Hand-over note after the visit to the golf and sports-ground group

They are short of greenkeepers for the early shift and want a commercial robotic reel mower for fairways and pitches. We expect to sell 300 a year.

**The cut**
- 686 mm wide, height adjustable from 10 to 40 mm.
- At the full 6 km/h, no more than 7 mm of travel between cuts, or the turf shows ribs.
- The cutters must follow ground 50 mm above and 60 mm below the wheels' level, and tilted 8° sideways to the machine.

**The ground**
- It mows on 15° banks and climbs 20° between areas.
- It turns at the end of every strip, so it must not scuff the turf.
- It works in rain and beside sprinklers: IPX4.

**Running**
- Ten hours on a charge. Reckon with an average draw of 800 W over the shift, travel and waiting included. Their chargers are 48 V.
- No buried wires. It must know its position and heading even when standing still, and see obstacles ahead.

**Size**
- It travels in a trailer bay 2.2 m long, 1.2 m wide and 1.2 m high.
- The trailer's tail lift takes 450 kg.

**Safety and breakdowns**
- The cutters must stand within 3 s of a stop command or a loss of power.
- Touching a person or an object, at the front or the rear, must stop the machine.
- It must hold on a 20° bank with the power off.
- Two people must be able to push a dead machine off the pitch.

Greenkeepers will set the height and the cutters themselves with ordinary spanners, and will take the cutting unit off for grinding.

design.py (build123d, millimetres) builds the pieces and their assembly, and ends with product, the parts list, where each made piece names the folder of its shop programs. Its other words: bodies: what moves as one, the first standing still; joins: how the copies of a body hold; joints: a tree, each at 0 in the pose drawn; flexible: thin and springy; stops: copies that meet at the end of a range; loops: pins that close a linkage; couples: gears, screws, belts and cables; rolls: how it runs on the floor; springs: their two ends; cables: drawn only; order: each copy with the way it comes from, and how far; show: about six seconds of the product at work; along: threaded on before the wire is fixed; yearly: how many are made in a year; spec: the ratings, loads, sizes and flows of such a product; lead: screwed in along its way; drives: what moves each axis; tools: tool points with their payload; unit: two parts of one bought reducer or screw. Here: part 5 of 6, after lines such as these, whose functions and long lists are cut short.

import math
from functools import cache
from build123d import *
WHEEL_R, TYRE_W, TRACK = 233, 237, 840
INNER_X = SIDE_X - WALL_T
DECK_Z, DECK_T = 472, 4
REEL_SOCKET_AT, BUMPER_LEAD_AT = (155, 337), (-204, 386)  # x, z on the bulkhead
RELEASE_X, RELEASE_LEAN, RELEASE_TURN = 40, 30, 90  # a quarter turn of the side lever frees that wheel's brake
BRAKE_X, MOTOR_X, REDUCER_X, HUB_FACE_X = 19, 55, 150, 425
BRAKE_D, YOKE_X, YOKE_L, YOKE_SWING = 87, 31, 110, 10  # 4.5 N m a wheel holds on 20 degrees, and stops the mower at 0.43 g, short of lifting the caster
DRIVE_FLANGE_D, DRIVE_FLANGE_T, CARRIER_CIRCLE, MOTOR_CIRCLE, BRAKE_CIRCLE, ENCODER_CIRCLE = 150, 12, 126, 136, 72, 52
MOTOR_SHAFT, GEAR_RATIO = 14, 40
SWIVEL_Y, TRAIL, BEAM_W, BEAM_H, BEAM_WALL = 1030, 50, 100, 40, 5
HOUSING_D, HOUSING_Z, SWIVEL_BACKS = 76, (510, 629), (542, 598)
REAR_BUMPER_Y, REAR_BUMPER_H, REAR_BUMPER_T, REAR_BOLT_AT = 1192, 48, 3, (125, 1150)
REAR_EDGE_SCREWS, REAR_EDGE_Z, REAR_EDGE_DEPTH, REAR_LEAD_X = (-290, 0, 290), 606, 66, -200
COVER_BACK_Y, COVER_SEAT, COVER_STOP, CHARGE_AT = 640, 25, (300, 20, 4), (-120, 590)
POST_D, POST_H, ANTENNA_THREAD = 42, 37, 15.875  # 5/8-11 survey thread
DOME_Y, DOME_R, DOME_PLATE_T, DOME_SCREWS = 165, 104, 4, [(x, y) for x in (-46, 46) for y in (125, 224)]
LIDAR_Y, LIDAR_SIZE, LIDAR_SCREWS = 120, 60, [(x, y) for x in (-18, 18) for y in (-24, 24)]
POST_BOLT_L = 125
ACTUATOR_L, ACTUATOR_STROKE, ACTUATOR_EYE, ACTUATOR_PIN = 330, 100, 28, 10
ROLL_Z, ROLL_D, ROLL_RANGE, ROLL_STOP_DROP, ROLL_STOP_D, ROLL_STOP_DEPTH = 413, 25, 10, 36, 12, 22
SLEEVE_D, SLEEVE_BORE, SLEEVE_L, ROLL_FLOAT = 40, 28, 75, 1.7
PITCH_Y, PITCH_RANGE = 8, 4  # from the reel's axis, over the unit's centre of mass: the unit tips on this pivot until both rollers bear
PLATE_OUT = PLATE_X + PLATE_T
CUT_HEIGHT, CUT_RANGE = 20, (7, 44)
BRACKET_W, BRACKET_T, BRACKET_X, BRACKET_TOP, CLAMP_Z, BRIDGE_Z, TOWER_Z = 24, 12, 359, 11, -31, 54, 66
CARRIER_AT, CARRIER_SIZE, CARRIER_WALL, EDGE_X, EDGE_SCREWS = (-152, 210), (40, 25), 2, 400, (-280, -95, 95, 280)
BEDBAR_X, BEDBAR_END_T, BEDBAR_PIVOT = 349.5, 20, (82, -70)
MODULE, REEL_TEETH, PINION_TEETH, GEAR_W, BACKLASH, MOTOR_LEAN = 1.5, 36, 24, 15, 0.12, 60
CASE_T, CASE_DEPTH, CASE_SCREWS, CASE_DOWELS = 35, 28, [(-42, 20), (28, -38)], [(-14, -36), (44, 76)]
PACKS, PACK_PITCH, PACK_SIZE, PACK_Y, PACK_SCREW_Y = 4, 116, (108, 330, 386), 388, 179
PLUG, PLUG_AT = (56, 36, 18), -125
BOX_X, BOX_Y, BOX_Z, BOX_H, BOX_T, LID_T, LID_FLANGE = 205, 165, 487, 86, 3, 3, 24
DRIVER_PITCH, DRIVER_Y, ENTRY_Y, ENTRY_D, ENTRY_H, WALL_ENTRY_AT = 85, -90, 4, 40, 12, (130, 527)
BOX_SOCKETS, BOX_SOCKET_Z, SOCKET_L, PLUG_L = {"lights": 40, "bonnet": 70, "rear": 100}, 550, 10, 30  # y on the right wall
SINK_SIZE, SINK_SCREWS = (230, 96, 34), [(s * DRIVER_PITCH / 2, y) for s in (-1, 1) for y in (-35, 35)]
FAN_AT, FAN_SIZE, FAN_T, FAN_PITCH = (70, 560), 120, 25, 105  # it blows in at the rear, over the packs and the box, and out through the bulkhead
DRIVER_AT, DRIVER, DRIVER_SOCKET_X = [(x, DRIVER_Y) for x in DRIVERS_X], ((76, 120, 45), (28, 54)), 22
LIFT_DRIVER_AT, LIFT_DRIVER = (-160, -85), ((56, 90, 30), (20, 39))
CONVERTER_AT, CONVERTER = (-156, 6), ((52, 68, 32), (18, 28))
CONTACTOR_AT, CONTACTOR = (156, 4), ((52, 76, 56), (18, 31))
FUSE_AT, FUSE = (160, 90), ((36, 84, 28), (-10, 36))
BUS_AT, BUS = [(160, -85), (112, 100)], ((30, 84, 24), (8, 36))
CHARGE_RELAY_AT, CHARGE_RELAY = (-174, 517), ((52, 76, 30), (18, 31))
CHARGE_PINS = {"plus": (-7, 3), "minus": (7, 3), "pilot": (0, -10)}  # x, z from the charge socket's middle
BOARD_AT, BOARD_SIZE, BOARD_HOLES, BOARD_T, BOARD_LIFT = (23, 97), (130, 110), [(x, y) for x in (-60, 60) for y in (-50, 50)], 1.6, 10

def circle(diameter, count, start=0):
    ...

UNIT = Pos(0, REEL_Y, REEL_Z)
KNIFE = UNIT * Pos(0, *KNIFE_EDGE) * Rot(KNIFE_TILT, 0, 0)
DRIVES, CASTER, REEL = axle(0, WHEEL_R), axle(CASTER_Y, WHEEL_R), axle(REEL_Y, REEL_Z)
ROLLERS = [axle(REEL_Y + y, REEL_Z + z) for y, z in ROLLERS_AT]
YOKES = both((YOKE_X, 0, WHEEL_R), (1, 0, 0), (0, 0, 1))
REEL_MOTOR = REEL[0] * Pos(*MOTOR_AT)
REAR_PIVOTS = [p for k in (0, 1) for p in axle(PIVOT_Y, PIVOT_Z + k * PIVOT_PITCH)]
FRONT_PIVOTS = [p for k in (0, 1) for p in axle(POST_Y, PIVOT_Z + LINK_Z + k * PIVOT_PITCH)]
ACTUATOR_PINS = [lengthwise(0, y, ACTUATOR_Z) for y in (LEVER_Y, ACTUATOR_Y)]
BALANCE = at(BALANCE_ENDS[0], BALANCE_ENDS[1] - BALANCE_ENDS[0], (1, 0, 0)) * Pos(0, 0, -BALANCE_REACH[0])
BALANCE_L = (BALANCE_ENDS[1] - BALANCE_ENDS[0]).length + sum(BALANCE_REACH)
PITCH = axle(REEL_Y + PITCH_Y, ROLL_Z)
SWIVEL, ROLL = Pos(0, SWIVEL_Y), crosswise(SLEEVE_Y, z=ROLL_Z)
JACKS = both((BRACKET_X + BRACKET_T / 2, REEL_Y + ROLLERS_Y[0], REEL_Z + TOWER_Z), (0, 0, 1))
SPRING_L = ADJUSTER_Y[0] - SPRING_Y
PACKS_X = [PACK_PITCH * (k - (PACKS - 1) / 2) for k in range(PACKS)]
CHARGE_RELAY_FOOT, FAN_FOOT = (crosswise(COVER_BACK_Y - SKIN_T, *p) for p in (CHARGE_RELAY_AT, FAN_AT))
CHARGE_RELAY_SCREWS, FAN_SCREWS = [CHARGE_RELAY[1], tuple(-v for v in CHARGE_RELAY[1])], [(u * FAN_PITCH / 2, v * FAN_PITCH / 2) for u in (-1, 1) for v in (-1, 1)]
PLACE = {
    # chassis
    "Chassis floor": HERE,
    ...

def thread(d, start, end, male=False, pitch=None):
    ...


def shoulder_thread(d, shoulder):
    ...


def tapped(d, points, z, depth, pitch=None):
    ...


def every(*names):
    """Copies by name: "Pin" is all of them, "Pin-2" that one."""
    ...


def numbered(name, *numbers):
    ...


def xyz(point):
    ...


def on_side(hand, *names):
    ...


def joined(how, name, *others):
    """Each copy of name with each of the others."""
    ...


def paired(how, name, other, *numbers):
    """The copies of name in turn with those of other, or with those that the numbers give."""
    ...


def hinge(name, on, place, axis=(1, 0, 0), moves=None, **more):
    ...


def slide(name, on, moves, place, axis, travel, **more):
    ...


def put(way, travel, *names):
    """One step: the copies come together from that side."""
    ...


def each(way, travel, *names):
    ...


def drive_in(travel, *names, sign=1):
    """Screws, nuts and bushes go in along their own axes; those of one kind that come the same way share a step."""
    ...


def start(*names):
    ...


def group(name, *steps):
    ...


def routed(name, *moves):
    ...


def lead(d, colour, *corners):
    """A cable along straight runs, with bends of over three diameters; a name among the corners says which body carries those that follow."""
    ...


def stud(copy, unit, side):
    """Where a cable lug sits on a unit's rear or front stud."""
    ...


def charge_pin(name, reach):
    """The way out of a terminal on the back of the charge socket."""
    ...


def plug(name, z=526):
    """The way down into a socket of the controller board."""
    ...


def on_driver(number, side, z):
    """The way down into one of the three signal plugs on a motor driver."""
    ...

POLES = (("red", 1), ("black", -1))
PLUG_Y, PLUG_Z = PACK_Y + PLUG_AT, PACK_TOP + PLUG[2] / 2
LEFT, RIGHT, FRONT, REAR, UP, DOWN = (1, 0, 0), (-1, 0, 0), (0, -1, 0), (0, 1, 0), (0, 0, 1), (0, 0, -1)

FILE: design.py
SIDES = {"left": 1, "right": -1}
BRAKE = "spring-applied brake, 4.5 N m, 48 V 20 W, bore 14, 87 x 36, with a hand release lever, IP54"
RELEASE = "quarter-turn release lever with a face cam and a detent, draws its wire 20 mm, M12"
FAN = "axial fan 120 x 120 x 25, brushless motor 12 V 4 W, 135 m3/h, with finger guard and M4 inserts, IP68"
P_CLIP = "P-clip 10 mm, band 12 wide, rubber-lined steel, M5"
MOWING = 68.2  # the stroke at which the rollers touch level ground; for work the actuator runs right out, and the pin floats
UNIT_FRAME = ["Crossbar", "Pitch lug", "Pitch bush", "Bumper arm", "Arm boss", "Frame foot", "Bumper carrier", "Front safety edge", "Front edge screw", "Edge plug-1", "Adjuster bolt", "Adjuster lock nut", "Spring washer", "Adjuster spring"]


def drive_order(side, hand):
    out, back, mine = (hand, 0, 0), (-hand, 0, 0), lambda *names: on_side(hand, *names)
    (inner_cup, outer_cup), (inner_cone, outer_cone) = mine("Wheel bearing cup"), mine("Wheel bearing cone")
    return [
        *group(f"{side} drive", start(*mine("Reducer housing", "Reducer output", "Reducer input")), put(back, 45, *mine("Drive motor", "Drive rotor")), drive_in(25, *mine("Motor screw")),
               put(back, 60, *mine("Brake body", "Brake disc", "Brake lever")), drive_in(55, *mine("Brake screw")), put(back, 20, *mine("Encoder case", "Encoder ring")), drive_in(12, *mine("Encoder screw"))),
        *routed(f"@{side} drive", (-4 * hand, 0, 0), (0, 0, 520)),
        *group(f"{side} shaft", start(*mine("Wheel shaft")), put(back, 175, outer_cone)),
        *group(f"{side} axle", start(*mine("Hub carrier")), put(back, 45, inner_cup), put(out, 40, outer_cup), put(out, 190, f"@{side} shaft"),
               put(back, 90, inner_cone), put(back, 70, *mine("Shaft nut")), put(out, 65, *mine("Wheel seal"))),
        *put(out, 190, f"@{side} axle"), *drive_in(35, *mine("Carrier screw")), *each(out, 55, *mine("Wheel hub", "Hub washer", "Hub bolt")),
        *put(out, 170, *mine("Drive rim", "Drive tyre")), *drive_in(130, *mine("Wheel bolt")),
    ]


def roller_order(name, first, bracket, body):
    ends, bearings = [f"{name.capitalize()} roller end-{k}" for k in (1, 2)], [[f"Roller bearing {ring} ring-{first + k}" for ring in ("inner", "outer")] for k in (0, 1)]
    return group(f"{name} roller set", body, put(LEFT, 30, ends[0]), put(RIGHT, 30, ends[1]), put(LEFT, 730, f"Roller shaft-{(first + 1) // 2}"), put(LEFT, 50, *bearings[0]), put(RIGHT, 50, *bearings[1]),
                 drive_in(35, *numbered("Roller circlip", first, first + 1)), put(LEFT, 20, f"{bracket}-1"), put(RIGHT, 20, f"{bracket}-2"), drive_in(16, *numbered("Shaft bolt", first, first + 1)))


product = {
    "name": "Robotic reel mower",
    "yearly": 300,
    "pieces": {
        "Chassis floor": {"folder": "chassis_floor", "material": "mild steel S235", "finish": "#6b6d71 paint"},
        "Chassis side": {"folder": "chassis_side", "material": "mild steel S235", "finish": "#6b6d71 paint"},
        "Bulkhead": {"folder": "bulkhead", "material": "mild steel S235", "finish": "#58595d paint"},
        "Middle wall": {"folder": "middle_wall", "material": "mild steel S235", "finish": "#6b6d71 paint"},
        "Deck": {"folder": "deck", "material": "mild steel S235", "finish": "#6b6d71 paint"},
        "Deck nut": {"bought": "CLINCH M6"},
        "Lift lug": {"folder": "lift_lug", "material": "mild steel S235", "finish": "#58595d paint"},
        "Hoop socket": {"folder": "hoop_socket", "material": "mild steel S235", "finish": "#6b6d71 paint"},
        "Socket doubler": {"folder": "socket_doubler", "material": "mild steel S235", "finish": "#6b6d71 paint"},
        "Left hoop well": {"folder": "left_hoop_well", "material": "mild steel S235", "finish": "#6b6d71 paint"},
        "Right hoop well": {"folder": "right_hoop_well", "material": "mild steel S235", "finish": "#6b6d71 paint"},
        "Nose stay": {"folder": "nose_stay", "material": "mild steel S235", "finish": "#6b6d71 paint"},
        "Cover back": {"folder": "cover_back", "material": "mild steel S235", "finish": "#6b6d71 paint"},
        "Release base": {"bought": RELEASE, "finish": "stainless steel", "material": "stainless steel 303", "grams": 50, "threads": [thread(12, (0, 0, 0), (0, 0, -14), True, 1)]},
        "Release lever": {"bought": RELEASE, "finish": "stainless steel", "material": "stainless steel 303", "grams": 50},
        "Release nut": {"bought": "lock nut M12x1", "finish": "nickel", "material": "nickel brass", "grams": 4, "threads": tapped(12, [(0, 0)], 0, 4, 1)},
        "Earth screw": {"bought": "ISO7380 M6x16", "finish": "stainless steel"},
        "Earth nut": {"bought": "ISO7040 M6", "finish": "zinc steel"},
        "Reducer housing": {"bought": "planetary reducer 40:1, 200 N m, peak 500 N m, hollow output, spline JIS D 2001 28 x 26 x 1", "finish": "black paint", "material": "steel", "grams": 6400, "threads": tapped(10, circle(CARRIER_CIRCLE, 6), INNER_X - REDUCER_X, -15) + tapped(6, circle(MOTOR_CIRCLE, 4, 45), 0, 12)},
        "Reducer output": {"bought": "planetary reducer 40:1, 200 N m, peak 500 N m, hollow output, spline JIS D 2001 28 x 26 x 1", "finish": "steel", "material": "steel", "grams": 390},
        "Reducer input": {"bought": "planetary reducer 40:1, 200 N m, peak 500 N m, hollow output, spline JIS D 2001 28 x 26 x 1", "finish": "steel", "material": "steel", "grams": 190},
        "Drive motor": {"bought": "brushless motor 48 V 1500 W, 3000 rpm, 4.8 N m, peak 11 N m, Hall sensors, IP65", "finish": "black paint", "material": "aluminium, steel and copper", "grams": 3900, "threads": tapped(4, circle(BRAKE_CIRCLE, 3, 90), 0, 11)},
        "Drive rotor": {"bought": "brushless motor 48 V 1500 W, 3000 rpm, 4.8 N m, peak 11 N m, Hall sensors, IP65", "finish": "steel", "material": "steel and magnets", "grams": 1800},
        "Brake body": {"bought": BRAKE, "finish": "zinc steel", "material": "mild steel S235", "grams": 900, "threads": tapped(3, circle(ENCODER_CIRCLE, 2), 0, 8)},
        "Brake disc": {"bought": BRAKE, "finish": "black linings", "material": "steel hub, aluminium disc with linings", "grams": 110},
        "Brake lever": {"bought": BRAKE, "finish": "zinc steel", "material": "steel", "grams": 70},
        "Encoder case": {"bought": "magnetic encoder 5 V, 4096 steps, bore 14, IP67", "finish": "black plastic", "material": "PBT-GF30", "grams": 25},
        "Encoder ring": {"bought": "magnetic encoder 5 V, 4096 steps, bore 14, IP67", "finish": "blackened steel", "material": "steel", "grams": 45},
        "Motor screw": {"bought": "ISO4762 M6x20", "finish": "zinc steel"},
        "Brake screw": {"bought": "ISO4762 M4x45", "finish": "zinc steel"},
        "Encoder screw": {"bought": "ISO4762 M3x8", "finish": "zinc steel"},
        "Hub carrier": {"folder": "hub_carrier", "material": "aluminium 6061-T6", "finish": "aluminium"},
        "Carrier screw": {"bought": "ISO4762 M10x30", "finish": "zinc steel"},

        "Wheel bearing cup": {"bought": "tapered roller bearing, bore 30, outside 62, 17.25 wide (30206): cup, and cone with its rollers", "finish": "ground steel", "material": "bearing steel 100Cr6", "grams": 75},
        "Wheel bearing cone": {"bought": "tapered roller bearing, bore 30, outside 62, 17.25 wide (30206): cup, and cone with its rollers", "finish": "ground steel", "material": "bearing steel 100Cr6", "grams": 155},
        "Wheel seal": {"bought": "rotary shaft seal 40 x 68 x 7, type AS, nbr", "finish": "black rubber", "material": "rubber", "grams": 30},
        "Wheel shaft": {"folder": "wheel_shaft", "material": "alloy steel 42CrMo4", "finish": "steel"},
        "Shaft nut": {"bought": "self-locking bearing nut KM6, M30x1.5", "finish": "steel", "material": "steel C45", "grams": 43, "threads": tapped(30, [(0, 0)], 0, 7, 1.5)},
        "Wheel hub": {"folder": "wheel_hub", "material": "steel C45", "finish": "zinc steel"},
        "Hub washer": {"bought": "large washer DIN 440 M12, 13 x 44 x 4", "finish": "zinc steel", "material": "steel", "grams": 43},
        "Hub bolt": {"bought": "ISO4017 M12x25, with a locking patch", "finish": "zinc steel"},
        "Drive rim": {"bought": "turf wheel 18 x 9.50-8 tubeless on a steel rim, 4 x 101.6, 400 kg", "finish": "#d5d6d8 paint", "material": "steel", "grams": 4600},
        "Drive tyre": {"bought": "turf wheel 18 x 9.50-8 tubeless on a steel rim, 4 x 101.6, 400 kg", "finish": "black rubber", "material": "rubber", "grams": 6400},
        "Wheel bolt": {"bought": "ISO4017 M12x20", "finish": "zinc steel"},
        "Tail beam": {"folder": "tail_beam", "material": "mild steel S235", "finish": "#6b6d71 paint"},
        "Beam nut": {"bought": "hexagon weld nut DIN 929 M10", "finish": "steel", "material": "mild steel S235", "grams": 10, "threads": tapped(10, [(0, 0)], -1.1, 9.1)},
        "Swivel housing": {"folder": "swivel_housing", "material": "mild steel S235", "finish": "#6b6d71 paint"},
        "Tail arm": {"folder": "tail_arm", "material": "mild steel S235", "finish": "#6b6d71 paint"},
        "Tail rail": {"folder": "tail_rail", "material": "mild steel S235", "finish": "#6b6d71 paint"},
        "Tail tie": {"folder": "tail_tie", "material": "mild steel S235", "finish": "#6b6d71 paint"},
        "Tie bolt": {"bought": "ISO4017 M10x25", "finish": "zinc steel"},
        "Arm shim": {"folder": "arm_shim", "material": "galvanised steel DX51D", "finish": "zinc steel"},
        "Arm bolt": {"bought": "ISO4017 M8x16", "finish": "zinc steel"},
        "Tail plate": {"folder": "tail_plate", "material": "mild steel S235", "finish": "#5c5d61 paint"},
        "Tail bolt": {"bought": "ISO4017 M10x20", "finish": "zinc steel"},
        "Slope screw": {"bought": "ISO4017 M8x16", "finish": "zinc steel"},
        "Rear bumper": {"folder": "rear_bumper", "material": "mild steel S235", "finish": "#5c5d61 paint"},
        "Bumper rib": {"folder": "bumper_rib", "material": "mild steel S235", "finish": "#5c5d61 paint"},
        "Rear bumper screw": {"bought": "ISO4762 M8x20", "finish": "zinc steel"},
        "Rear bumper nut": {"bought": "ISO7040 M8", "finish": "zinc steel"},
        "Rear safety edge": {"bought": "safety edge 24 V, two-channel NC, on an aluminium rail, 600 long, 66 deep, M12 socket", "finish": "black rubber", "material": "rubber EPDM and aluminium", "grams": 850,
                             "threads": [*[thread(5, (x, 0, 0), (x, 9, 0)) for x in REAR_EDGE_SCREWS], thread(12, (REAR_LEAD_X, -REAR_BUMPER_T, 0), (REAR_LEAD_X, -REAR_BUMPER_T - SOCKET_L, 0), True, 1)]},
        "Rear edge screw": {"bought": "ISO7380 M5x10", "finish": "stainless steel"},
        "Swivel bearing cup": {"bought": "tapered roller bearing, bore 30, outside 62, 17.25 wide (30206): cup, and cone with its rollers", "finish": "ground steel", "material": "bearing steel 100Cr6", "grams": 75},
        "Swivel bearing cone": {"bought": "tapered roller bearing, bore 30, outside 62, 17.25 wide (30206): cup, and cone with its rollers", "finish": "ground steel", "material": "bearing steel 100Cr6", "grams": 155},
        "Swivel seal": {"bought": "rotary shaft seal 60 x 70 x 7, type AS, nbr", "finish": "black rubber", "material": "rubber", "grams": 14},
        "Fork crown": {"folder": "fork_crown", "material": "mild steel S235", "finish": "#6b6d71 paint"},
        "Fork leg": {"folder": "fork_leg", "material": "mild steel S235", "finish": "#58595d paint"},
        "Swivel stem": {"folder": "swivel_stem", "material": "structural steel S355", "finish": "steel"},
        "Stem washer": {"bought": "ISO7089 M20", "finish": "zinc steel"},
        "Stem nut": {"bought": "ISO7040 M20", "finish": "zinc steel"},
        "Swivel cap": {"folder": "swivel_cap", "material": "aluminium 6061-T6", "finish": "black anodised"},
        "Caster rim": {"bought": "turf wheel 18 x 7.50-8 tubeless on a steel rim, hub for two 6205, 300 kg", "finish": "#d5d6d8 paint", "material": "steel", "grams": 4500},
        "Caster tyre": {"bought": "turf wheel 18 x 7.50-8 tubeless on a steel rim, hub for two 6205, 300 kg", "finish": "black rubber", "material": "rubber", "grams": 5200},
        "Caster bearing inner ring": {"bought": "sealed ball bearing 6205-2RS, 25 x 52 x 15", "finish": "ground steel", "material": "bearing steel 100Cr6", "grams": 62},
        "Caster bearing outer ring": {"bought": "sealed ball bearing 6205-2RS, 25 x 52 x 15", "finish": "ground steel", "material": "bearing steel 100Cr6", "grams": 68},
        "Caster axle": {"folder": "caster_axle", "material": "steel C45", "finish": "zinc steel"},
        "Axle spacer": {"folder": "axle_spacer", "material": "mild steel S235", "finish": "zinc steel"},
        "Axle shim": {"bought": "slotted alignment shim 35 x 35 x 1, slot 13", "finish": "stainless steel", "material": "stainless steel 304", "grams": 7},
        "Axle keeper": {"folder": "axle_keeper", "material": "mild steel S235", "finish": "zinc steel"},
        "Axle bolt": {"bought": "ISO4017 M12x35, with a locking patch", "finish": "zinc steel"},
        "Keeper bolt": {"bought": "ISO4017 M10x14", "finish": "zinc steel"},
        "Actuator housing": {"bought": "electric linear actuator 48 V, 3000 N, peak 3600 N, 22 mm/s, stroke 100, self-locking, end switches, slotted clevis, IP66", "finish": "aluminium", "material": "aluminium and zinc", "grams": 2100},
        "Actuator rod": {"bought": "electric linear actuator 48 V, 3000 N, peak 3600 N, 22 mm/s, stroke 100, self-locking, end switches, slotted clevis, IP66", "finish": "chrome", "material": "stainless steel", "grams": 600},
        "Lug base": {"folder": "lug_base", "material": "mild steel S235", "finish": "zinc steel"},
        "Actuator lug": {"folder": "actuator_lug", "material": "mild steel S235", "finish": "zinc steel"},
        "Lug bolt": {"bought": "ISO4017 M10x30", "finish": "zinc steel"},
        "Lug nut": {"bought": "ISO7040 M10", "finish": "zinc steel"},
        "Actuator pin": {"bought": "socket shoulder bolt, shoulder 10 x 30, M8 x 13", "finish": "blackened steel", "material": "alloy steel", "grams": 32, "threads": [shoulder_thread(10, 30)]},
        "Actuator nut": {"bought": "ISO7040 M8", "finish": "zinc steel"},
        "Link bar": {"folder": "link_bar", "material": "mild steel S235", "finish": "#47484c paint"},
        "Lift lever": {"folder": "lift_lever", "material": "mild steel S235", "finish": "#47484c paint"},
        "Lower link": {"folder": "lower_link", "material": "mild steel S235", "finish": "#47484c paint"},
        "Lift link": {"folder": "lift_link", "material": "mild steel S235", "finish": "#47484c paint"},
        "Link web": {"folder": "link_web", "material": "mild steel S235", "finish": "#47484c paint"},
        "Link boss": {"folder": "link_boss", "material": "mild steel S235", "finish": "#47484c paint"},
        "Balance eye": {"bought": "eye bolt DIN 444 LB M10 x 50", "finish": "zinc steel", "material": "steel", "grams": 40, "threads": [thread(10, (0, 0, 14), (0, 0, 50), True)]},
        "Balance lock nut": {"bought": "ISO4032 M10", "finish": "zinc steel"},
        "Balance nut": {"bought": "ISO7040 M10", "finish": "zinc steel"},
        "Balance spring": {"folder": "balance_spring", "material": "spring steel", "finish": "zinc steel"},
        "Pivot bush": {"bought": "flanged composite bush 16 x 18 x 11, flange 24", "finish": "bronze", "material": "steel, bronze and PTFE", "grams": 6},
        "Pivot washer": {"bought": "ISO7089 M16", "finish": "zinc steel"},
        "Pivot screw": {"bought": "socket shoulder bolt, shoulder 16 x 15, M12 x 18, with a locking patch", "finish": "zinc steel", "material": "alloy steel", "grams": 73, "threads": [shoulder_thread(16, 15)]},
        "Post shim": {"bought": "shim ring DIN 988 16 x 22 x 1", "finish": "steel", "material": "steel", "grams": 1},
        "Post bolt": {"bought": "socket shoulder bolt, shoulder 16 x 125, M12 x 18", "finish": "zinc steel", "material": "alloy steel", "grams": 245, "threads": [shoulder_thread(16, POST_BOLT_L)]},
        "Post washer": {"bought": "large washer ISO 7093 M12, 13 x 37 x 3", "finish": "zinc steel", "material": "steel", "grams": 22},
        "Post nut": {"bought": "serrated flange nut M12, class 8, zinc plated, DIN 6923", "finish": "zinc steel", "material": "steel", "grams": 22, "threads": tapped(12, [(0, 0)], 0, 12)},
        "Lift post": {"folder": "lift_post", "material": "mild steel S235", "finish": "#6b6d71 paint"},
        "Rubber buffer": {"bought": "rubber buffer 30 x 12, M8 x 10", "finish": "dark grey rubber", "material": "rubber and steel", "grams": 22, "threads": [thread(8, (0, 0, 0), (0, 0, -10), True)]},
        "Roll stop": {"bought": "hardened dowel pin ISO 8734, 12 m6 x 35", "finish": "ground steel", "material": "bearing steel 100Cr6", "grams": 31},
        "Roll pin": {"folder": "roll_pin", "material": "alloy steel 42CrMo4", "finish": "zinc steel"},
        "Roll washer": {"bought": "ISO7089 M16", "finish": "zinc steel"},
        "Roll nut": {"bought": "ISO7040 M16", "finish": "zinc steel"},
        "Roll cap": {"folder": "roll_cap", "material": "mild steel S235", "finish": "zinc steel"},
        "Roll cap screw": {"bought": "ISO10642 M8x20, with a locking patch", "finish": "zinc steel"},
        "Crossbar": {"folder": "crossbar", "material": "mild steel S235", "finish": "#58595d paint"},
        "Roll cheek": {"folder": "roll_cheek", "material": "mild steel S235", "finish": "#58595d paint"},
        "Roll sleeve": {"folder": "roll_sleeve", "material": "mild steel S235", "finish": "#58595d paint"},
        "Trunnion": {"folder": "trunnion", "material": "mild steel S235", "finish": "#58595d paint"},
        "Pitch lug": {"folder": "pitch_lug", "material": "mild steel S235", "finish": "#58595d paint"},
        "Pitch bush": {"bought": "flanged composite bush 16 x 18 x 11, flange 24", "finish": "bronze", "material": "steel, bronze and PTFE", "grams": 6},
        "Pitch screw": {"bought": "socket shoulder bolt, shoulder 16 x 12, M12 x 18, with a locking patch", "finish": "zinc steel", "material": "alloy steel", "grams": 68, "threads": [shoulder_thread(16, 12)]},
        "Bumper arm": {"folder": "bumper_arm", "material": "mild steel S235", "finish": "#8a8c90 paint"},
        "Frame foot": {"folder": "frame_foot", "material": "mild steel S235", "finish": "#8a8c90 paint"},
        "Arm boss": {"folder": "arm_boss", "material": "mild steel S235", "finish": "#8a8c90 paint"},
        "Bumper carrier": {"folder": "bumper_carrier", "material": "mild steel S235", "finish": "#58595d paint"},
        "Roll bush": {"bought": "flanged composite bush 25 x 28 x 21.5, flange 35", "finish": "bronze", "material": "steel, bronze and PTFE", "grams": 25},
        "Grease nipple": {"bought": "straight grease nipple with an M6 thread", "finish": "zinc steel", "material": "steel", "grams": 3, "threads": [thread(6, (0, 0, 0), (0, 0, 5.5), True)]},
        "Front safety edge": {"bought": "safety edge 24 V, two-channel NC, on an aluminium rail, 800 long, M12 socket", "finish": "#3a3b3e rubber", "material": "rubber EPDM and aluminium", "grams": 1100,
                              "threads": [*[thread(5, (x, 0, 0), (x, -12, 0)) for x in EDGE_SCREWS], thread(12, (BUMPER_LEAD_AT[0], CARRIER_SIZE[0], 0), (BUMPER_LEAD_AT[0], CARRIER_SIZE[0] + SOCKET_L, 0), True, 1)]},
        "Front edge screw": {"bought": "ISO4762 M5x10", "finish": "zinc steel"},
        "Edge plug": {"bought": "M12 cable plug, 4 poles, keyed, IP67", "finish": "black plastic", "material": "TPU and brass", "grams": 14, "threads": tapped(12, [(0, 0)], 0, SOCKET_L - 2, 1)},
        "Left side plate": {"folder": "left_side_plate", "material": "aluminium 6061-T6", "finish": "aluminium"},
        "Right side plate": {"folder": "right_side_plate", "material": "aluminium 6061-T6", "finish": "aluminium"},
        "Frame bolt": {"bought": "ISO4762 M8x30", "finish": "zinc steel"},
        "Frame dowel": {"bought": "ISO2338 6x24"},
        "Grass shield": {"folder": "grass_shield", "material": "mild steel S235", "finish": "#58595d paint"},
        "Shield screw": {"bought": "ISO4762 M5x30", "finish": "zinc steel"},
        "Shield nut": {"bought": "ISO7040 M5", "finish": "zinc steel"},
        "Tie rod": {"folder": "tie_rod", "material": "mild steel S235", "finish": "zinc steel"},
        "Tie rod screw": {"bought": "ISO4762 M6x30", "finish": "zinc steel"},
        "Reel shaft": {"folder": "reel_shaft", "material": "structural steel S355", "finish": "#c9cacc paint"},
        "Reel spider": {"folder": "reel_spider", "material": "mild steel S235", "finish": "#c9cacc paint"},
        "Reel blade": {"folder": "reel_blade", "material": "steel C45", "finish": "#c9cacc paint"},
        "Reel bearing inner ring": {"bought": "sealed ball bearing 6005-2RS, 25 x 47 x 12", "finish": "ground steel", "material": "bearing steel 100Cr6", "grams": 40},
        "Reel bearing outer ring": {"bought": "sealed ball bearing 6005-2RS, 25 x 47 x 12", "finish": "ground steel", "material": "bearing steel 100Cr6", "grams": 40},
        "Reel seal": {"bought": "rotary shaft seal 30 x 40 x 4, nbr", "finish": "black rubber", "material": "rubber", "grams": 4},
        "Reel key": {"bought": "parallel key DIN 6885 A 6 x 6 x 14", "finish": "steel", "material": "steel C45", "grams": 4},
        "Reel gear": {"folder": "reel_gear", "material": "case-hardening steel 16MnCr5", "finish": "steel"},
        "Preload washer": {"bought": "wave spring washer 40.5 x 46.5 x 0.5, 5 high when free, 150 N at 3", "finish": "blackened steel", "material": "spring steel", "grams": 2, "flexible": True},
        "Reel washer": {"bought": "large washer 8.4 x 30 x 2.5", "finish": "zinc steel", "material": "steel", "grams": 13},
        "Reel bolt": {"bought": "ISO4017 M8x16, with a locking patch", "finish": "zinc steel"},
        "Gear case": {"folder": "gear_case", "material": "aluminium 6061-T6", "finish": "aluminium"},
        "Case dowel": {"bought": "ISO2338 6x20"},
        "Case screw": {"bought": "ISO4762 M6x40", "finish": "zinc steel"},
        "Reel motor": {"bought": "brushless motor 48 V 1200 W, 3300 rpm, 3.5 N m, peak 9 N m, Hall sensors, IP67", "finish": "#8c8e91 paint", "material": "aluminium, steel and copper", "grams": 3000},
        "Reel rotor": {"bought": "brushless motor 48 V 1200 W, 3300 rpm, 3.5 N m, peak 9 N m, Hall sensors, IP67", "finish": "steel", "material": "steel and magnets", "grams": 1300},
        "Motor pinion": {"folder": "motor_pinion", "material": "case-hardening steel 16MnCr5", "finish": "steel"},
        "Pinion screw": {"bought": "ISO4026 M5x8"},
        "Reel motor screw": {"bought": "ISO4762 M8x60", "finish": "zinc steel"},
        "Counterweight": {"folder": "counterweight", "material": "mild steel S235", "finish": "#58595d paint"},
        "Weight screw": {"bought": "ISO4762 M8x80", "finish": "zinc steel"},
        "Bedbar": {"folder": "bedbar", "material": "mild steel S235", "finish": "#58595d paint"},
        "Bedbar end": {"folder": "bedbar_end", "material": "mild steel S235", "finish": "#58595d paint"},
        "Adjuster arm": {"folder": "adjuster_arm", "material": "mild steel S235", "finish": "#c9cacc paint"},
        "Bedknife": {"folder": "bedknife", "material": "wear steel 450 HB", "finish": "ground steel"},
        "Knife screw": {"bought": "ISO10642 M6x16", "finish": "zinc steel"},
        "Bedbar bush": {"bought": "flanged composite bush 16 x 18 x 17, flange 24", "finish": "bronze", "material": "steel, bronze and PTFE", "grams": 8},
        "Bedbar washer": {"bought": "ISO7089 M16", "finish": "zinc steel"},
        "Bedbar screw": {"bought": "socket shoulder bolt, shoulder 16 x 25, M12 x 18, with a locking patch", "finish": "zinc steel", "material": "alloy steel", "grams": 89, "threads": [shoulder_thread(16, 25)]},
        "Adjuster bolt": {"bought": "ISO4017 M10x140", "finish": "zinc steel"},
        "Adjuster lock nut": {"bought": "ISO4032 M10", "finish": "zinc steel"},
        "Spring washer": {"bought": "ISO7089 M10", "finish": "zinc steel"},
        "Adjuster spring": {"folder": "adjuster_spring", "material": "spring steel", "finish": "zinc steel"},
        "Adjuster nut": {"bought": "ISO7040 M10", "finish": "zinc steel"},
        "Lead clip band": {"bought": P_CLIP, "finish": "zinc steel", "material": "zinc steel", "grams": 5.4},
        "Lead clip liner": {"bought": P_CLIP, "finish": "black rubber", "material": "rubber", "grams": 1.1, "flexible": True},
        "Lead clip screw": {"bought": "ISO7380 M5x10", "finish": "stainless steel"},
        "Roller shaft": {"folder": "roller_shaft", "material": "stainless steel 303", "finish": "stainless steel"},
        "Roller core": {"folder": "roller_core", "material": "mild steel S235", "finish": "zinc steel"},
        "Rib sleeve": {"folder": "rib_sleeve", "material": "acetal (POM)", "finish": "black plastic"},
        "Front roller end": {"folder": "front_roller_end", "material": "aluminium 6061-T6", "finish": "black anodised"},
        "Rear roller tube": {"folder": "rear_roller_tube", "material": "mild steel S235", "finish": "zinc steel"},
        "Rear roller end": {"folder": "rear_roller_end", "material": "aluminium 6061-T6", "finish": "aluminium"},
        "Roller bearing inner ring": {"bought": "sealed ball bearing 6202-2RS, 15 x 35 x 11", "finish": "ground steel", "material": "bearing steel 100Cr6", "grams": 21},
        "Roller bearing outer ring": {"bought": "sealed ball bearing 6202-2RS, 15 x 35 x 11", "finish": "ground steel", "material": "bearing steel 100Cr6", "grams": 24},
        "Roller circlip": {"bought": "shaft circlip DIN 471 15 x 1, groove 14.3 x 1.1, stainless", "finish": "stainless steel", "material": "stainless spring steel", "grams": 0.7},
        "Roller bracket": {"folder": "roller_bracket", "material": "mild steel S235", "finish": "#77797d paint", "threads": [thread(6, (0, BRACKET_TOP, 0), (0, BRACKET_TOP - 13, 0))]},
        "Rear bracket": {"folder": "rear_bracket", "material": "mild steel S235", "finish": "#77797d paint"},
        "Shaft bolt": {"bought": "ISO4017 M6x12, with a locking patch", "finish": "zinc steel"},
        "Foot bolt": {"bought": "ISO4017 M6x12", "finish": "zinc steel"},
        "Clamp bolt": {"bought": "cup head square neck bolt DIN 603 M8 x 35", "finish": "zinc steel", "material": "steel", "grams": 19, "threads": [thread(8, (0, 0, -9), (0, 0, -35), True)]},
        "Clamp washer": {"bought": "ISO7089 M8", "finish": "zinc steel"},
        "Clamp nut": {"bought": "ISO7040 M8", "finish": "zinc steel"},
        "Jack screw": {"bought": "knurled thumb screw M6 x 90, head 30", "finish": "stainless steel", "material": "stainless steel 303", "grams": 56, "threads": [thread(6, (0, 0, 0), (0, 0, -90), True)]},
        "Jack nut": {"bought": "ISO7040 M6", "finish": "zinc steel"},
        "Hoop": {"folder": "hoop", "material": "mild steel S235", "finish": "#6b6d71 paint"},
        "Hoop sleeve": {"folder": "hoop_sleeve", "material": "mild steel S235", "finish": "#6b6d71 paint"},
        "Hoop lining": {"bought": "rubber ring 15 x 18 x 6", "finish": "black rubber", "material": "rubber", "grams": 0.5},
        "Hoop screw": {"bought": "set screw ISO 4027 M6 x 8, cone point, with a locking patch", "finish": "zinc steel", "material": "alloy steel", "grams": 1, "threads": [thread(6, (0, 0, 0), (0, 0, -5.75), True)]},
        "Sensor bar": {"folder": "sensor_bar", "material": "mild steel S235", "finish": "#6b6d71 paint"},
        "Bar grommet": {"bought": "rubber grommet 14 x 18, wall 3", "finish": "black rubber", "material": "rubber", "grams": 1},
        "Antenna post": {"folder": "antenna_post", "material": "aluminium 6061-T6", "finish": "#6b6d71 paint"},
        "Post screw": {"bought": "ISO7380 M8x16", "finish": "stainless steel"},
        "Antenna": {"bought": "GNSS survey antenna 5 V, 142 across, 5/8-11, TNC", "finish": "white plastic", "material": "ASA", "grams": 420, "threads": tapped(ANTENNA_THREAD, [(0, 0)], 0, 18, 2.309)},
        "Dome plate": {"folder": "dome_plate", "material": "mild steel S235", "finish": "#6b6d71 paint"},
        "Dome grommet": {"bought": "rubber grommet 14 x 18, wall 4", "finish": "black rubber", "material": "rubber", "grams": 1},
        "Bar bolt": {"bought": "ISO7380 M8x55", "finish": "stainless steel"},
        "Bar nut": {"bought": "ISO7040 M8", "finish": "zinc steel"},
        "Lidar body": {"bought": "lidar 360 degrees, 12 V 6.5 W, Ethernet", "finish": "#5d6468 paint", "material": "aluminium", "grams": 330, "threads": tapped(4, LIDAR_SCREWS, 0, -8)},
        "Lidar window": {"bought": "lidar 360 degrees, 12 V 6.5 W, Ethernet", "finish": "#2f4f9a plastic", "material": "PC", "grams": 25},
        "Lidar screw": {"bought": "ISO7380 M4x10", "finish": "stainless steel"},
        "Dome base": {"bought": "RTK receiver with two antenna inputs for heading, inertial sensor, camera and 4G radio, 12 V 8 W", "finish": "#85878b paint", "material": "aluminium", "grams": 1500, "threads": tapped(6, [(x, y - DOME_Y) for x, y in DOME_SCREWS], 0, 12)},
        "Dome radome": {"bought": "RTK receiver with two antenna inputs for heading, inertial sensor, camera and 4G radio, 12 V 8 W", "finish": "white plastic", "material": "ASA", "grams": 350},
        "Dome window": {"bought": "RTK receiver with two antenna inputs for heading, inertial sensor, camera and 4G radio, 12 V 8 W", "finish": "black plastic", "material": "PC", "grams": 2},
        "Dome screw": {"bought": "ISO4762 M6x12", "finish": "zinc steel"},
        "Battery pack": {"bought": "lithium iron phosphate pack 48 V 42 Ah with protection board, thermistor, 60 A fuse and keyed plug, IP67", "finish": "#26272a paint", "material": "cells in an aluminium case", "grams": 19000},
        "Pack screw": {"bought": "knurled knob 24 with an M6 x 180 stud", "finish": "stainless steel", "material": "stainless steel 303", "grams": 65, "threads": [thread(6, (0, 0, -150), (0, 0, -180), True)]},
        "Rubber mount": {"bought": "anti-vibration mount 25 x 15, M6 stud and M6 socket", "finish": "black rubber", "material": "steel and rubber", "grams": 22, "threads": [thread(6, (0, 0, 0), (0, 0, -10), True), thread(6, (0, 0, BOX_Z - DECK_Z), (0, 0, BOX_Z - DECK_Z - 7))]},
        "Electronics box": {"folder": "electronics_box", "material": "aluminium 5052-H32", "finish": "aluminium"},
        "Unit nut": {"bought": "CLINCH M4"},
        "Lid nut": {"bought": "CLINCH M4"},
        "Standoff nut": {"bought": "CLINCH M3"},
        "Mount screw": {"bought": "ISO7380 M6x8", "finish": "stainless steel"},
        "Floor gland": {"bought": "split cable gland M40 for leads with plugs, one of 11 and three of 5 to 6, IP66", "finish": "black plastic", "material": "PA6 and rubber", "grams": 45, "threads": [thread(ENTRY_D, (0, 0, 0), (0, 0, ENTRY_H), True, 1.5)]},
        "Wall gland": {"bought": "split cable gland M40 for leads with plugs, two of 10, IP66", "finish": "black plastic", "material": "PA6 and rubber", "grams": 45, "threads": [thread(ENTRY_D, (0, 0, 0), (0, 0, ENTRY_H), True, 1.5)]},
        "Gland nut": {"bought": "lock nut M40x1.5", "finish": "nickel", "material": "nickel brass", "grams": 22, "threads": tapped(ENTRY_D, [(0, 0)], 0, 5, 1.5)},
        "Box socket": {"bought": "M12 panel socket, 8 poles, keyed, IP67", "finish": "nickel", "material": "nickel brass", "grams": 16, "threads": [thread(12, (0, 0, 0), (0, 0, -12), True, 1), thread(12, (0, 0, 4), (0, 0, 4 + SOCKET_L), True, 1)]},
        "Box socket nut": {"bought": "lock nut M12x1", "finish": "nickel", "material": "nickel brass", "grams": 4, "threads": tapped(12, [(0, 0)], 0, 4, 1)},
        "Box plug": {"bought": "M12 cable plug, 8 poles, keyed, IP67", "finish": "black plastic", "material": "TPU and brass", "grams": 14, "threads": tapped(12, [(0, 0)], 0, SOCKET_L - 2, 1)},
        "Heat sink": {"bought": "extruded heat sink 230 x 96 x 34, 0.3 K/W in moving air, on thermal paste", "finish": "black anodised", "material": "aluminium 6063-T6", "grams": 900, "threads": tapped(4, SINK_SCREWS, 0, -8)},
        "Sink screw": {"bought": "ISO4762 M4x10", "finish": "zinc steel"},
        "Motor driver": {"bought": "brushless motor driver 48 V 40 A, peak 90 A for 10 s, CAN, torque-off input, cooled through its foot", "finish": "black anodised", "material": "aluminium, plastics and electronics", "grams": 750},
        "Lift driver": {"bought": "dc motor driver 48 V 8 A, fused at 15 A, CAN, torque-off input", "finish": "black anodised", "material": "aluminium, plastics and electronics", "grams": 220},
        "Converter": {"bought": "dc converter 48 V to 12 V 10 A, fused, with remote on and off", "finish": "aluminium", "material": "aluminium, plastics and electronics", "grams": 300},
        "Computer": {"bought": "navigation computer 12 V 25 W, fanless, CAN and Ethernet", "finish": "black anodised", "material": "aluminium, plastics and electronics", "grams": 900},
        "Contactor": {"bought": "dc contactor 48 V 200 A, coil 12 V 0.5 A, with a mirror contact", "finish": "black plastic", "material": "aluminium, plastics and electronics", "grams": 430},
        "Main fuse": {"bought": "slow fuse 58 V 150 A in its holder, with a tap fused at 10 A", "finish": "black plastic", "material": "aluminium, plastics and electronics", "grams": 90},
        "Bus bar": {"bought": "bus bar 48 V 250 A on an insulating foot, with a tap fused at 15 A", "finish": "red plastic", "material": "aluminium, plastics and electronics", "grams": 150},
        "Unit screw": {"bought": "ISO4762 M4x10", "finish": "zinc steel"},
        "Board standoff": {"bought": "hexagon standoff M3 x 10, male and female", "finish": "brass", "material": "brass", "grams": 2, "threads": [thread(3, (0, 0, 0), (0, 0, -6), True), thread(3, (0, 0, BOARD_LIFT), (0, 0, BOARD_LIFT - 7))]},
        "Controller board": {"folder": "controller_board", "material": "FR4", "finish": "green"},
        "Board screw": {"bought": "ISO4762 M3x6", "finish": "zinc steel"},
        "Lid gasket": {"bought": "self-adhesive closed-cell foam strip 18 x 3, EPDM, squeezed to 2", "finish": "black rubber", "material": "foam", "grams": 15},
        "Electronics lid": {"folder": "electronics_lid", "material": "aluminium 5052-H32", "finish": "aluminium"},
        "Lid screw": {"bought": "ISO7380 M4x12", "finish": "stainless steel"},
        "Reel brake": {"bought": "dynamic brake unit: three-pole contactor, normally closed, 100 A, coil 12 V 0.25 A, and three resistors 0.18 ohm 50 W, IP67", "finish": "aluminium", "material": "aluminium, plastics and electronics", "grams": 700},
        "Reel brake screw": {"bought": "ISO4762 M4x10", "finish": "zinc steel"},
        "Reel socket": {"bought": "circular connector 48 V 80 A, peak 120 A, 3 + 6 poles, IP67, M25 panel socket", "finish": "nickel", "material": "nickel brass", "grams": 90, "threads": [thread(25, (0, 0, 0), (0, 0, -18), True, 1.5), thread(24, (0, 0, 24), (0, 0, 12), pitch=1)]},
        "Reel plug": {"bought": "circular connector 48 V 80 A, peak 120 A, 3 + 6 poles, IP67, angled cable plug with a coupling ring", "finish": "black plastic", "material": "PA6", "grams": 60, "threads": [thread(24, (0, 0, 0), (0, 0, -10), True, 1)]},
        "Reel socket nut": {"bought": "lock nut M25x1.5", "finish": "nickel", "material": "nickel brass", "grams": 12, "threads": tapped(25, [(0, 0)], 0, 5, 1.5)},
        "Charge socket": {"bought": "charge socket 48 V 50 A with cap, M32", "finish": "black plastic", "material": "PA6", "grams": 70, "threads": [thread(32, (0, 0, 0), (0, 0, 24), True, 1.5)]},
        "Charge socket nut": {"bought": "lock nut M32x1.5", "finish": "nickel", "material": "nickel brass", "grams": 18, "threads": tapped(32, [(0, 0)], 0, 5, 1.5)},
        "Charge relay": {"bought": "dc relay 48 V 80 A with a 50 A fuse, coil 12 V 0.25 A, IP67", "finish": "black plastic", "material": "aluminium, plastics and electronics", "grams": 220},
        "Relay screw": {"bought": "ISO7380 M4x12", "finish": "stainless steel"},
        "Relay nut": {"bought": "ISO10511 M4", "finish": "zinc steel"},
        "Fan frame": {"bought": FAN, "finish": "black plastic", "material": "PBT-GF30", "grams": 150, "threads": tapped(4, FAN_SCREWS, 0, 10)},
        "Fan rotor": {"bought": FAN, "finish": "black plastic", "material": "PBT-GF30", "grams": 60},
        "Fan screw": {"bought": "ISO7380 M4x10", "finish": "stainless steel"},
        "Deck grommet": {"bought": "rubber grommet 22 x 28, wall 10", "finish": "black rubber", "material": "rubber", "grams": 5},
        "Lead grommet": {"bought": "rubber grommet 16 x 22, wall 6", "finish": "black rubber", "material": "rubber", "grams": 3},
        "Wall grommet": {"bought": "rubber grommet 16 x 22, wall 6", "finish": "black rubber", "material": "rubber", "grams": 3},
        "Rear grommet": {"bought": "rubber grommet 16 x 22, wall 4", "finish": "black rubber", "material": "rubber", "grams": 3},
        "Nose": {"folder": "nose", "material": "steel DC01", "finish": "#5a5b5f paint"},
        "Nose screw": {"bought": "ISO7380 M4x8", "finish": "stainless steel"},
        "Left light": {"bought": "LED light strip 12 V 3 W, left", "finish": "white plastic", "material": "PC", "grams": 60},
        "Right light": {"bought": "LED light strip 12 V 3 W, right", "finish": "white plastic", "material": "PC", "grams": 60},
        "Light screw": {"bought": "ISO7380 M4x16", "finish": "stainless steel"},
        "Light nut": {"bought": "ISO4032 M4", "finish": "zinc steel"},
        "Nose nut": {"bought": "CLINCH M5"},
        "Bonnet": {"folder": "bonnet", "material": "steel DC01", "finish": "#5a5b5f paint"},
        "Bonnet lip": {"folder": "bonnet_lip", "material": "steel DC01", "finish": "#5a5b5f paint"},
        "Bonnet screw": {"bought": "ISO7380 M5x10", "finish": "stainless steel"},
        "Bonnet side screw": {"bought": "ISO7380 M4x8", "finish": "stainless steel"},
        "Stop button": {"bought": "emergency stop button 22 mm, 32 mm head, twist release, 2 NC", "finish": "red plastic", "material": "PA6", "grams": 42, "threads": [thread(22, (0, 0, 34), (0, 0, 47), True, 1.5)]},
        "Stop button head": {"bought": "emergency stop button 22 mm, 32 mm head, twist release, 2 NC", "finish": "red plastic", "material": "PA6", "grams": 9},
        "Power button": {"bought": "sealed latching push button, two poles, 48 V 3 A, for a 22 hole, 34 bezel", "finish": "#d9dadb plastic", "material": "stainless steel 304", "grams": 34, "threads": [thread(22, (0, 0, 14), (0, 0, 30), True, 1.5)]},
        "Button nut": {"bought": "lock nut M22x1.5", "finish": "nickel", "material": "nickel brass", "grams": 7, "threads": tapped(22, [(0, 0)], 0, 5, 1.5)},
        "Battery cover": {"folder": "battery_cover", "material": "steel DC01", "finish": "#77797d paint"},
        "Cover stop": {"folder": "cover_stop", "material": "mild steel S235", "finish": "#77797d paint"},
        "Keeper nut": {"bought": "CLINCH M4"},
        "Latch keeper": {"bought": "keeper for a rubber draw latch", "finish": "blackened steel", "material": "stainless steel 304", "grams": 20},
        "Keeper screw": {"bought": "ISO7380 M4x10", "finish": "stainless steel"},
        "Latch anchor": {"bought": "rubber T-handle draw latch, 120 long, with anchor", "finish": "stainless steel", "material": "stainless steel 304", "grams": 25},
        "Latch strap": {"bought": "rubber T-handle draw latch, 120 long, with anchor", "finish": "#3a3b3e rubber", "material": "rubber EPDM", "grams": 30},
        "Anchor screw": {"bought": "ISO7380 M4x8", "finish": "stainless steel"},
    },
    "bodies": {
        "frame": ["Chassis floor-1"],
        **{f"{side} wheel": on_side(hand, "Wheel shaft", "Wheel hub", "Drive rim", "Drive tyre", "Wheel bearing cone", "Shaft nut", "Hub washer", "Hub bolt", "Wheel bolt", "Reducer output") for side, hand in SIDES.items()},
        **{f"{side} rotor": on_side(hand, "Drive rotor", "Reducer input", "Brake disc", "Encoder ring") for side, hand in SIDES.items()},
        **{f"{side} {body}": on_side(hand, name) for side, hand in SIDES.items() for body, name in (("release", "Release lever"), ("brake lever", "Brake lever"))},
        "fork": every("Fork crown", "Fork leg", "Swivel stem", "Swivel bearing cone", "Stem washer", "Stem nut", "Caster axle", "Axle spacer", "Axle shim", "Axle keeper", "Axle bolt", "Keeper bolt", "Caster bearing inner ring"),
        "caster wheel": every("Caster rim", "Caster tyre", "Caster bearing outer ring"),
        "actuator": every("Actuator housing", "Actuator pin-2", "Actuator nut-2"),
        "actuator rod": every("Actuator rod", "Actuator pin-1", "Actuator nut-1"),
        "lower links": every("Link bar", "Lift lever", "Link web-1", "Lower link", *numbered("Pivot screw", 1, 2), *numbered("Pivot washer", 1, 2), *numbered("Pivot bush", 5, 6)),
        "upper links": every("Link boss", "Link web-2", "Lift link", *numbered("Pivot screw", 3, 4), *numbered("Pivot washer", 3, 4), *numbered("Pivot bush", 7, 8)),
        "post": every("Lift post", "Rubber buffer", "Roll stop", "Roll pin", "Roll washer", "Roll nut", "Roll cap", "Roll cap screw", "Post shim", "Post bolt", "Post washer", "Post nut"),
        "knuckle": every("Roll sleeve", "Roll cheek", "Trunnion", "Roll bush", "Grease nipple", "Pitch screw"),
        "cutting unit": every(*UNIT_FRAME, "Left side plate", "Right side plate", "Frame bolt", "Frame dowel", "Preload washer", "Grass shield", "Shield screw", "Shield nut", "Tie rod", "Tie rod screw", "Reel bearing outer ring", "Reel seal", "Gear case", "Case dowel", "Case screw",
                              "Reel motor", "Reel motor screw", "Counterweight", "Weight screw", "Bedbar bush", "Adjuster nut", "Clamp bolt", "Clamp washer", "Clamp nut"),
        "reel": every("Reel shaft", "Reel spider", "Reel blade", "Reel bearing inner ring", "Reel key", "Reel gear", "Reel washer", "Reel bolt"),
        "fan": every("Fan rotor"),
        "reel rotor": every("Reel rotor", "Motor pinion", "Pinion screw"),
        "bedbar": every("Bedbar", "Bedbar end", "Adjuster arm", "Bedknife", "Knife screw", "Bedbar washer", "Bedbar screw", "Lead clip band", "Lead clip liner", "Lead clip screw"),
        **{f"{side} jack": on_side(hand, "Jack screw", "Jack nut") for side, hand in SIDES.items()},
        "front brackets": every("Roller shaft-1", "Roller bracket", "Foot bolt", *numbered("Shaft bolt", 1, 2), *numbered("Roller bearing inner ring", 1, 2), *numbered("Roller circlip", 1, 2)),
        "rear brackets": every("Roller shaft-2", "Rear bracket", *numbered("Shaft bolt", 3, 4), *numbered("Roller bearing inner ring", 3, 4), *numbered("Roller circlip", 3, 4)),
        "front roller": every("Roller core", "Rib sleeve", "Front roller end", *numbered("Roller bearing outer ring", 1, 2)),
        "rear roller": every("Rear roller tube", "Rear roller end", *numbered("Roller bearing outer ring", 3, 4)),
        "battery cover": every("Battery cover", "Cover stop", "Keeper nut", "Latch keeper", "Keeper screw"),
        **{f"{side} latch": on_side(hand, "Latch strap") for side, hand in SIDES.items()},
    },
    "joins": [
        *joined("weld", "Chassis side", "Chassis floor", "Bulkhead", "Middle wall", "Deck"), *joined("weld", "Bulkhead", "Chassis floor", "Lift lug", "Deck"), *joined("weld", "Middle wall", "Chassis floor", "Deck"),
        *joined("weld", "Deck", "Hoop socket", "Socket doubler", "Left hoop well", "Right hoop well", "Nose stay", "Cover back"),
        *joined("weld", "Tail arm", "Tail beam", "Tail rail"), *joined("weld", "Tail beam", "Swivel housing", "Beam nut"), *joined("weld", "Fork crown", "Fork leg", "Swivel stem"), *joined("weld", "Rear bumper", "Bumper rib"),
        *joined("weld", "Link bar", "Lift lever", "Lower link"), *joined("weld", "Link web-1", "Lower link"), *joined("weld", "Link web-2", "Lift link"), *paired("weld", "Link boss", "Lift link"), *joined("weld", "Actuator lug", "Lug base"),
        *joined("weld", "Roll sleeve", "Roll cheek", "Trunnion"), *joined("weld", "Crossbar", "Pitch lug"), *joined("weld", "Bumper arm", "Crossbar", "Bumper carrier"),
        *paired("weld", "Frame foot", "Bumper arm"), *paired("weld", "Arm boss", "Bumper arm"), *joined("weld", "Bedbar", "Bedbar end", "Adjuster arm"),
        *joined("weld", "Reel spider", "Reel shaft", "Reel blade"), *joined("weld", "Bonnet lip", "Bonnet"), *joined("weld", "Cover stop", "Battery cover"), *joined("weld", "Hoop", "Hoop sleeve"),
        *paired("press", "Wheel bearing cup", "Hub carrier", 1, 2, 1, 2), *paired("press", "Wheel bearing cone", "Wheel shaft", 1, 2, 1, 2), *paired("press", "Wheel seal", "Hub carrier"), *paired("press", "Encoder ring", "Drive rotor"),
        *joined("press", "Swivel housing", "Swivel bearing cup", "Swivel seal", "Swivel cap"), *joined("press", "Swivel stem", "Swivel bearing cone"), *joined("press", "Caster rim", "Caster bearing outer ring"),
        *paired("press", "Pivot bush", "Lift lug", 1, 2, 1, 2), *[[f"Pivot bush-{k + 5}", link, "press"] for k, link in enumerate(every("Lower link", "Lift link"))],
        *joined("press", "Lift post", "Roll stop", "Roll pin"), *joined("press", "Roll bush", "Roll sleeve"), *paired("press", "Pitch bush", "Pitch lug"),
        *[[f"{name}-{k}", f"{plate} side plate-1", "press"] for name in ("Reel seal", "Bedbar bush", "Frame dowel") for k, plate in ((1, "Left"), (2, "Right"))],
        ["Frame dowel-3", "Left side plate-1", "press"], ["Frame dowel-4", "Right side plate-1", "press"], ["Reel bearing outer ring-1", "Left side plate-1", "press"],
        *joined("press", "Reel shaft", "Reel bearing inner ring"), *joined("press", "Case dowel", "Left side plate"), *joined("press", "Front roller end", "Roller core"), *joined("press", "Rear roller end", "Rear roller tube"),
        *[[f"Roller bearing outer ring-{k + 1}", end, "press"] for k, end in enumerate(every("Front roller end", "Rear roller end"))], *paired("press", "Roller bearing inner ring", "Roller shaft", 1, 1, 2, 2),
        *joined("press", "Nose nut", "Nose"), *joined("press", "Keeper nut", "Battery cover"), *joined("press", "Deck nut", "Deck"), *joined("press", "Electronics box", "Unit nut", "Lid nut", "Standoff nut"),
        *joined("glue", "Lid gasket", "Electronics box"), *joined("glue", "Hoop lining", "Hoop"), *paired("snap", "Roller circlip", "Roller shaft", 1, 1, 2, 2),
    ],

    "joints": [
        *[hinge(f"{side} {part}", "frame", (hand * x, 0, WHEEL_R)) for side, hand in SIDES.items() for part, x in (("wheel", TRACK / 2), ("rotor", (MOTOR_X + REDUCER_X) / 2))],
        *[hinge(f"{side} release", "frame", place, range=[0, RELEASE_TURN], holds_by=on_side(hand, "Release lever", "Release base")) for (side, hand), place in zip(SIDES.items(), PLACE["Release lever"])],
        *[hinge(f"{side} brake lever", "frame", place, (0, 0, hand)) for (side, hand), place in zip(SIDES.items(), YOKES)],
        hinge("fan", "frame", FAN_FOOT * Pos(0, 0, FAN_T / 2), REAR),
        hinge("swivel", "frame", (0, SWIVEL_Y, sum(SWIVEL_BACKS) / 2), UP, "fork"),
        hinge("caster wheel", "fork", CASTER[0]),
        hinge("actuator pivot", "frame", ACTUATOR_PINS[1], moves="actuator"),
        slide("lift", "actuator", "actuator rod", ACTUATOR_PINS[0], FRONT, [0, ACTUATOR_STROKE]),
        hinge("lower links", "frame", REAR_PIVOTS[0]),
        hinge("upper links", "frame", REAR_PIVOTS[2]),
        hinge("post", "lower links", FRONT_PIVOTS[0]),
        hinge("unit roll", "post", ROLL * Pos(0, 0, SLEEVE_L / 2), REAR, "knuckle", range=[-ROLL_RANGE, ROLL_RANGE], holds_by="load"),
        hinge("unit pitch", "knuckle", PITCH[0], moves="cutting unit", range=[-PITCH_RANGE, PITCH_RANGE], holds_by="load"),
        hinge("reel", "cutting unit", REEL[0]),
        hinge("reel rotor", "cutting unit", REEL_MOTOR * Pos(0, 0, PLATE_OUT + CASE_T)),
        hinge("knife", "cutting unit", UNIT * Pos(0, *BEDBAR_PIVOT), moves="bedbar", range=[0, 2], holds_by=["Adjuster arm-1", "Adjuster nut-1"]),
        slide("front height", "cutting unit", "front brackets", ROLLERS[0][0], UP, [CUT_HEIGHT - CUT_RANGE[1], CUT_HEIGHT - CUT_RANGE[0]]),
        slide("rear height", "cutting unit", "rear brackets", ROLLERS[1][0], UP, [CUT_HEIGHT - CUT_RANGE[1], CUT_HEIGHT - CUT_RANGE[0]], holds_by=["Clamp washer-3", "Rear bracket-1"]),
        hinge("left jack", "cutting unit", JACKS[0], UP, range=[360 * (CUT_RANGE[0] - CUT_HEIGHT), 360 * (CUT_RANGE[1] - CUT_HEIGHT)], holds_by=["Clamp washer-1", "Roller bracket-1"]),
        hinge("right jack", "cutting unit", JACKS[1], UP),
        hinge("front roller", "front brackets", ROLLERS[0][0]),
        hinge("rear roller", "rear brackets", ROLLERS[1][0]),
        *[hinge(f"{side} latch", "frame", strap, strap.x_axis.direction, range=[0, 70], holds_by=[f"Latch strap-{k + 1}", f"Latch keeper-{k + 1}"]) for k, (side, strap) in enumerate(zip(SIDES, PLACE["Latch strap"]))],
        slide("battery cover", "frame", "battery cover", (0, PACK_Y, DECK_Z), UP, [0, 210], loose=True, after={"left latch": 70, "right latch": 70}),
    ],
    "loops": [
        {"between": ["upper links", "post"], "at": xyz(FRONT_PIVOTS[2]), "axis": LEFT},
        {"between": ["actuator rod", "lower links"], "at": xyz(ACTUATOR_PINS[0]), "axis": LEFT},  # once the rollers stand on the turf, this pin floats in the clevis slot
    ],
    "couples": [
        *[{"follows": f"{side} rotor", "drive": f"{side} wheel", "ratio": GEAR_RATIO, "between": on_side(hand, "Reducer input", "Reducer output"), "unit": True} for side, hand in SIDES.items()],
        *[{"follows": f"{side} brake lever", "drive": f"{side} release", "ratio": YOKE_SWING / RELEASE_TURN, "cable": True} for side in SIDES],
        {"follows": "reel rotor", "drive": "reel", "ratio": -REEL_TEETH / PINION_TEETH, "between": ["Motor pinion-1", "Reel gear-1"]},
        {"follows": "front height", "drive": "left jack", "ratio": -1 / 360, "between": ["Roller bracket-1", "Jack screw-1"]},
        {"follows": "right jack", "drive": "front height", "ratio": -360, "between": ["Jack screw-2", "Roller bracket-2"]},  # each jack is turned by hand, by the same amount
    ],
    "stops": [
        *[{"joint": "unit roll", "at": s * ROLL_RANGE, "between": ["Roll cheek-1", "Roll stop-1"]} for s in (-1, 1)],
        *[{"joint": "unit pitch", "at": s * PITCH_RANGE, "between": ["Crossbar-1", cheek]} for s, cheek in zip((1, -1), every("Roll cheek"))],
        {"joint": "knife", "at": 0, "between": ["Adjuster arm-1", "Adjuster nut-1"]},
        *[{"joint": f"{side} release", "at": end, "between": on_side(hand, "Release lever", "Release base")} for side, hand in SIDES.items() for end in (0, RELEASE_TURN)],
    ],
    "springs": [
        *[{"copy": f"Adjuster spring-{k + 1}", "from": ["cutting unit", xyz(p)], "to": ["bedbar", xyz(p * Pos(0, 0, SPRING_L))]} for k, p in enumerate(PLACE["Adjuster spring"])],
        {"copy": "Balance spring-1", "from": ["lower links", xyz(BALANCE)], "to": ["frame", xyz(BALANCE * Pos(0, 0, BALANCE_L))]},
    ],
    "drives": [
        *[{"joint": f"{side} wheel", "by": on_side(hand, "Drive motor", "Drive rotor"), "rated": 178, "peak": 400, "speed": 414, "brake": True} for side, hand in SIDES.items()],
        {"joint": "lift", "by": ["Actuator housing-1", "Actuator rod-1"], "rated": 3000, "peak": 3600, "speed": 22, "brake": True},
        {"joint": "reel", "by": ["Reel motor-1", "Reel rotor-1"], "rated": 5, "peak": 13, "speed": 13200},  # the reel brake stops it through its motor
        {"joint": "fan", "by": ["Fan frame-1", "Fan rotor-1"], "rated": 0.01, "peak": 0.02, "speed": 15000},
    ],
    "tools": [{"on": "Bedknife-1", "at": xyz(KNIFE), "payload_kg": 0}],
    "rolls": {"along": FRONT, "wheels": [["left wheel", "Drive tyre-1"], ["right wheel", "Drive tyre-2"], ["caster wheel", "Caster tyre-1"]]},
    # Rails: 48 V from four packs in parallel (42 Ah and a 60 A fuse each), through the slow 150 A fuse and the contactor to the plus bar, 25 mm2 cores; rated loads add to 110 A, and the drivers' peaks to 230 A for 10 s;
    #   12 V 10 A from the converter, which has a 10 A tap ahead of the contactor; 3.3 V 0.1 A on the controller board; 5 V for the encoders from their drivers, and for the antennas from the dome.
    # Right, left and reel motor: motor drivers 1, 2 and 3 (90 A peak), each by a lead with three 6 mm2 phases and the Hall wires; the reel's passes the 80 A bulkhead socket.
    # Encoders: inputs of drivers 1 and 2. Actuator and its end switches: lift driver, one lead. Wheel brakes: a relay on the board, 48 V 0.42 A each, from the plus bar's tap.
    # Stop button and both safety edges: two loops, one fed with 12 V and one earthed, so that a crushed lead also stops the mower. Either loop takes the torque off all drivers, opens the wheel brakes' relay,
    #   and lets the reel brake short the reel motor through its resistors: 17 N m at first, and the reel stands in 2 s. The stop button also opens the contactor, whose mirror contact the board reads.
    #   After a bump the board may free the wheels and the lift, never the reel, for 3 s, to back off. Before the contactor closes, the board charges the drivers through 47 ohm.
    # Charge socket: dead until the charger's pilot pin closes the charge relay (50 A fuse), which also holds the contactor open. The rails float; a green lead bonds the electronics box to the chassis.
    #   The relay's contact lies in the plus core, between the packs and the socket; the minus core runs straight to the socket, and a pilot pair from the socket to the relay's coil.
    # Power button: one pole switches the converter on, the other is a board input. Lights (0.5 A) and fan (0.35 A): board outputs. Dome: computer, through the hoop. Antennas and lidar: dome.
    "cables": [
        # packs and charging
        *[lead(10, colour, (a + PLUG[0] / 2, PLUG_Y + 9 * s, PLUG_Z), (b - PLUG[0] / 2, PLUG_Y + 9 * s, PLUG_Z)) for a, b in zip(PACKS_X, PACKS_X[1:]) for colour, s in POLES],
        *[lead(10, colour, (PACKS_X[-1] - 14 + 7 * s, PLUG_Y - PLUG[1] / 2, PLUG_Z), *[(WALL_ENTRY_AT[0] + 7 * s, y, z) for y, z in ((210, PLUG_Z), (210, WALL_ENTRY_AT[1]), (140, WALL_ENTRY_AT[1]))], end)
          for (colour, s), end in zip(POLES, (stud("Main fuse-1", FUSE, 1), stud("Bus bar-2", BUS, 1)))],
        lead(10, "red", *[(PACKS_X[0] - 21, y, z) for y, z in ((PLUG_Y + PLUG[1] / 2, PLUG_Z), (602, PLUG_Z), (602, 560))], stud("Charge relay-1", CHARGE_RELAY, 1)),
        lead(10, "red", *charge_pin("plus", 34), (CHARGE_AT[0] + CHARGE_PINS["plus"][0], 582, CHARGE_RELAY_AT[1] - 16), stud("Charge relay-1", CHARGE_RELAY, -1)),
        lead(10, "black", *charge_pin("minus", 24), (CHARGE_AT[0] + CHARGE_PINS["minus"][0], 562, PLUG_Z), (PACKS_X[0] + 21, PLUG_Y + PLUG[1] / 2, PLUG_Z)),
        lead(4, "black", *charge_pin("pilot", 18), (CHARGE_AT[0], 620, CHARGE_RELAY_AT[1]), CHARGE_RELAY_FOOT * Pos(CHARGE_RELAY[0][0] / 2, 0, 18)),
        # in the electronics box
        lead(10, "red", stud("Main fuse-1", FUSE, -1), (158, 42, 554), stud("Contactor-1", CONTACTOR, 1)),
        lead(10, "red", stud("Contactor-1", CONTACTOR, -1), (158, -34, 554), stud("Bus bar-1", BUS, 1)),
        lead(10, "red", stud("Bus bar-1", BUS, 1), (130, -65, 543), stud("Motor driver-3", DRIVER, 1)),
        lead(10, "black", stud("Bus bar-2", BUS, -1), (123, 48, 558), (123, -104, 558), stud("Motor driver-3", DRIVER, -1)),
        *[lead(10, colour, stud(f"Motor driver-{k + 1}", DRIVER, s), stud(f"Motor driver-{k}", DRIVER, s)) for k in (1, 2) for colour, s in POLES],
        *[lead(4, colour, stud("Motor driver-1", DRIVER, s), (-128, DRIVER_Y + 26 * s, 541), stud("Lift driver-1", LIFT_DRIVER, s)) for colour, s in POLES],
        lead(4, "red", stud("Main fuse-1", FUSE, -1), (140, 60, 568), (110, 36, 568), (-120, 36, 568), stud("Converter-1", CONVERTER, 1)),
        lead(4, "black", stud("Bus bar-2", BUS, -1), (98, 50, 550), (90, 31, 562), (-112, 31, 562), stud("Converter-1", CONVERTER, -1)),
        lead(6, "black", (-145, 28, 510), (-145, 55, 510)),
        lead(4, "black", (-130, 22, 516), (-112, 44, 520), (-40, 46, 520), *plug("supply", 520)),
        lead(4, "black", (140, 30, 520), (135, 50, 520), (135, 100, 520), (135, 121, 544), *plug("coil", 544)),
        *[lead(3, colour, *way, *plug("48 V", z)) for colour, z, way in (("red", 533, [(148, 90, 518), (148, 90, 533)]), ("black", 526, [(112, 100, 514), (112, 100, 526)]),
                                                                         ("red", 547, [(160, -85, 514), (160, -85, 545), (196, -50, 545), (196, 84, 547)]))],
        lead(4, "purple", *on_driver(3, 1, 562)[::-1], (20, -10, 556), *plug("drivers", 556)),
        lead(4, "purple", (-44, 99, 526), *plug("computer")),
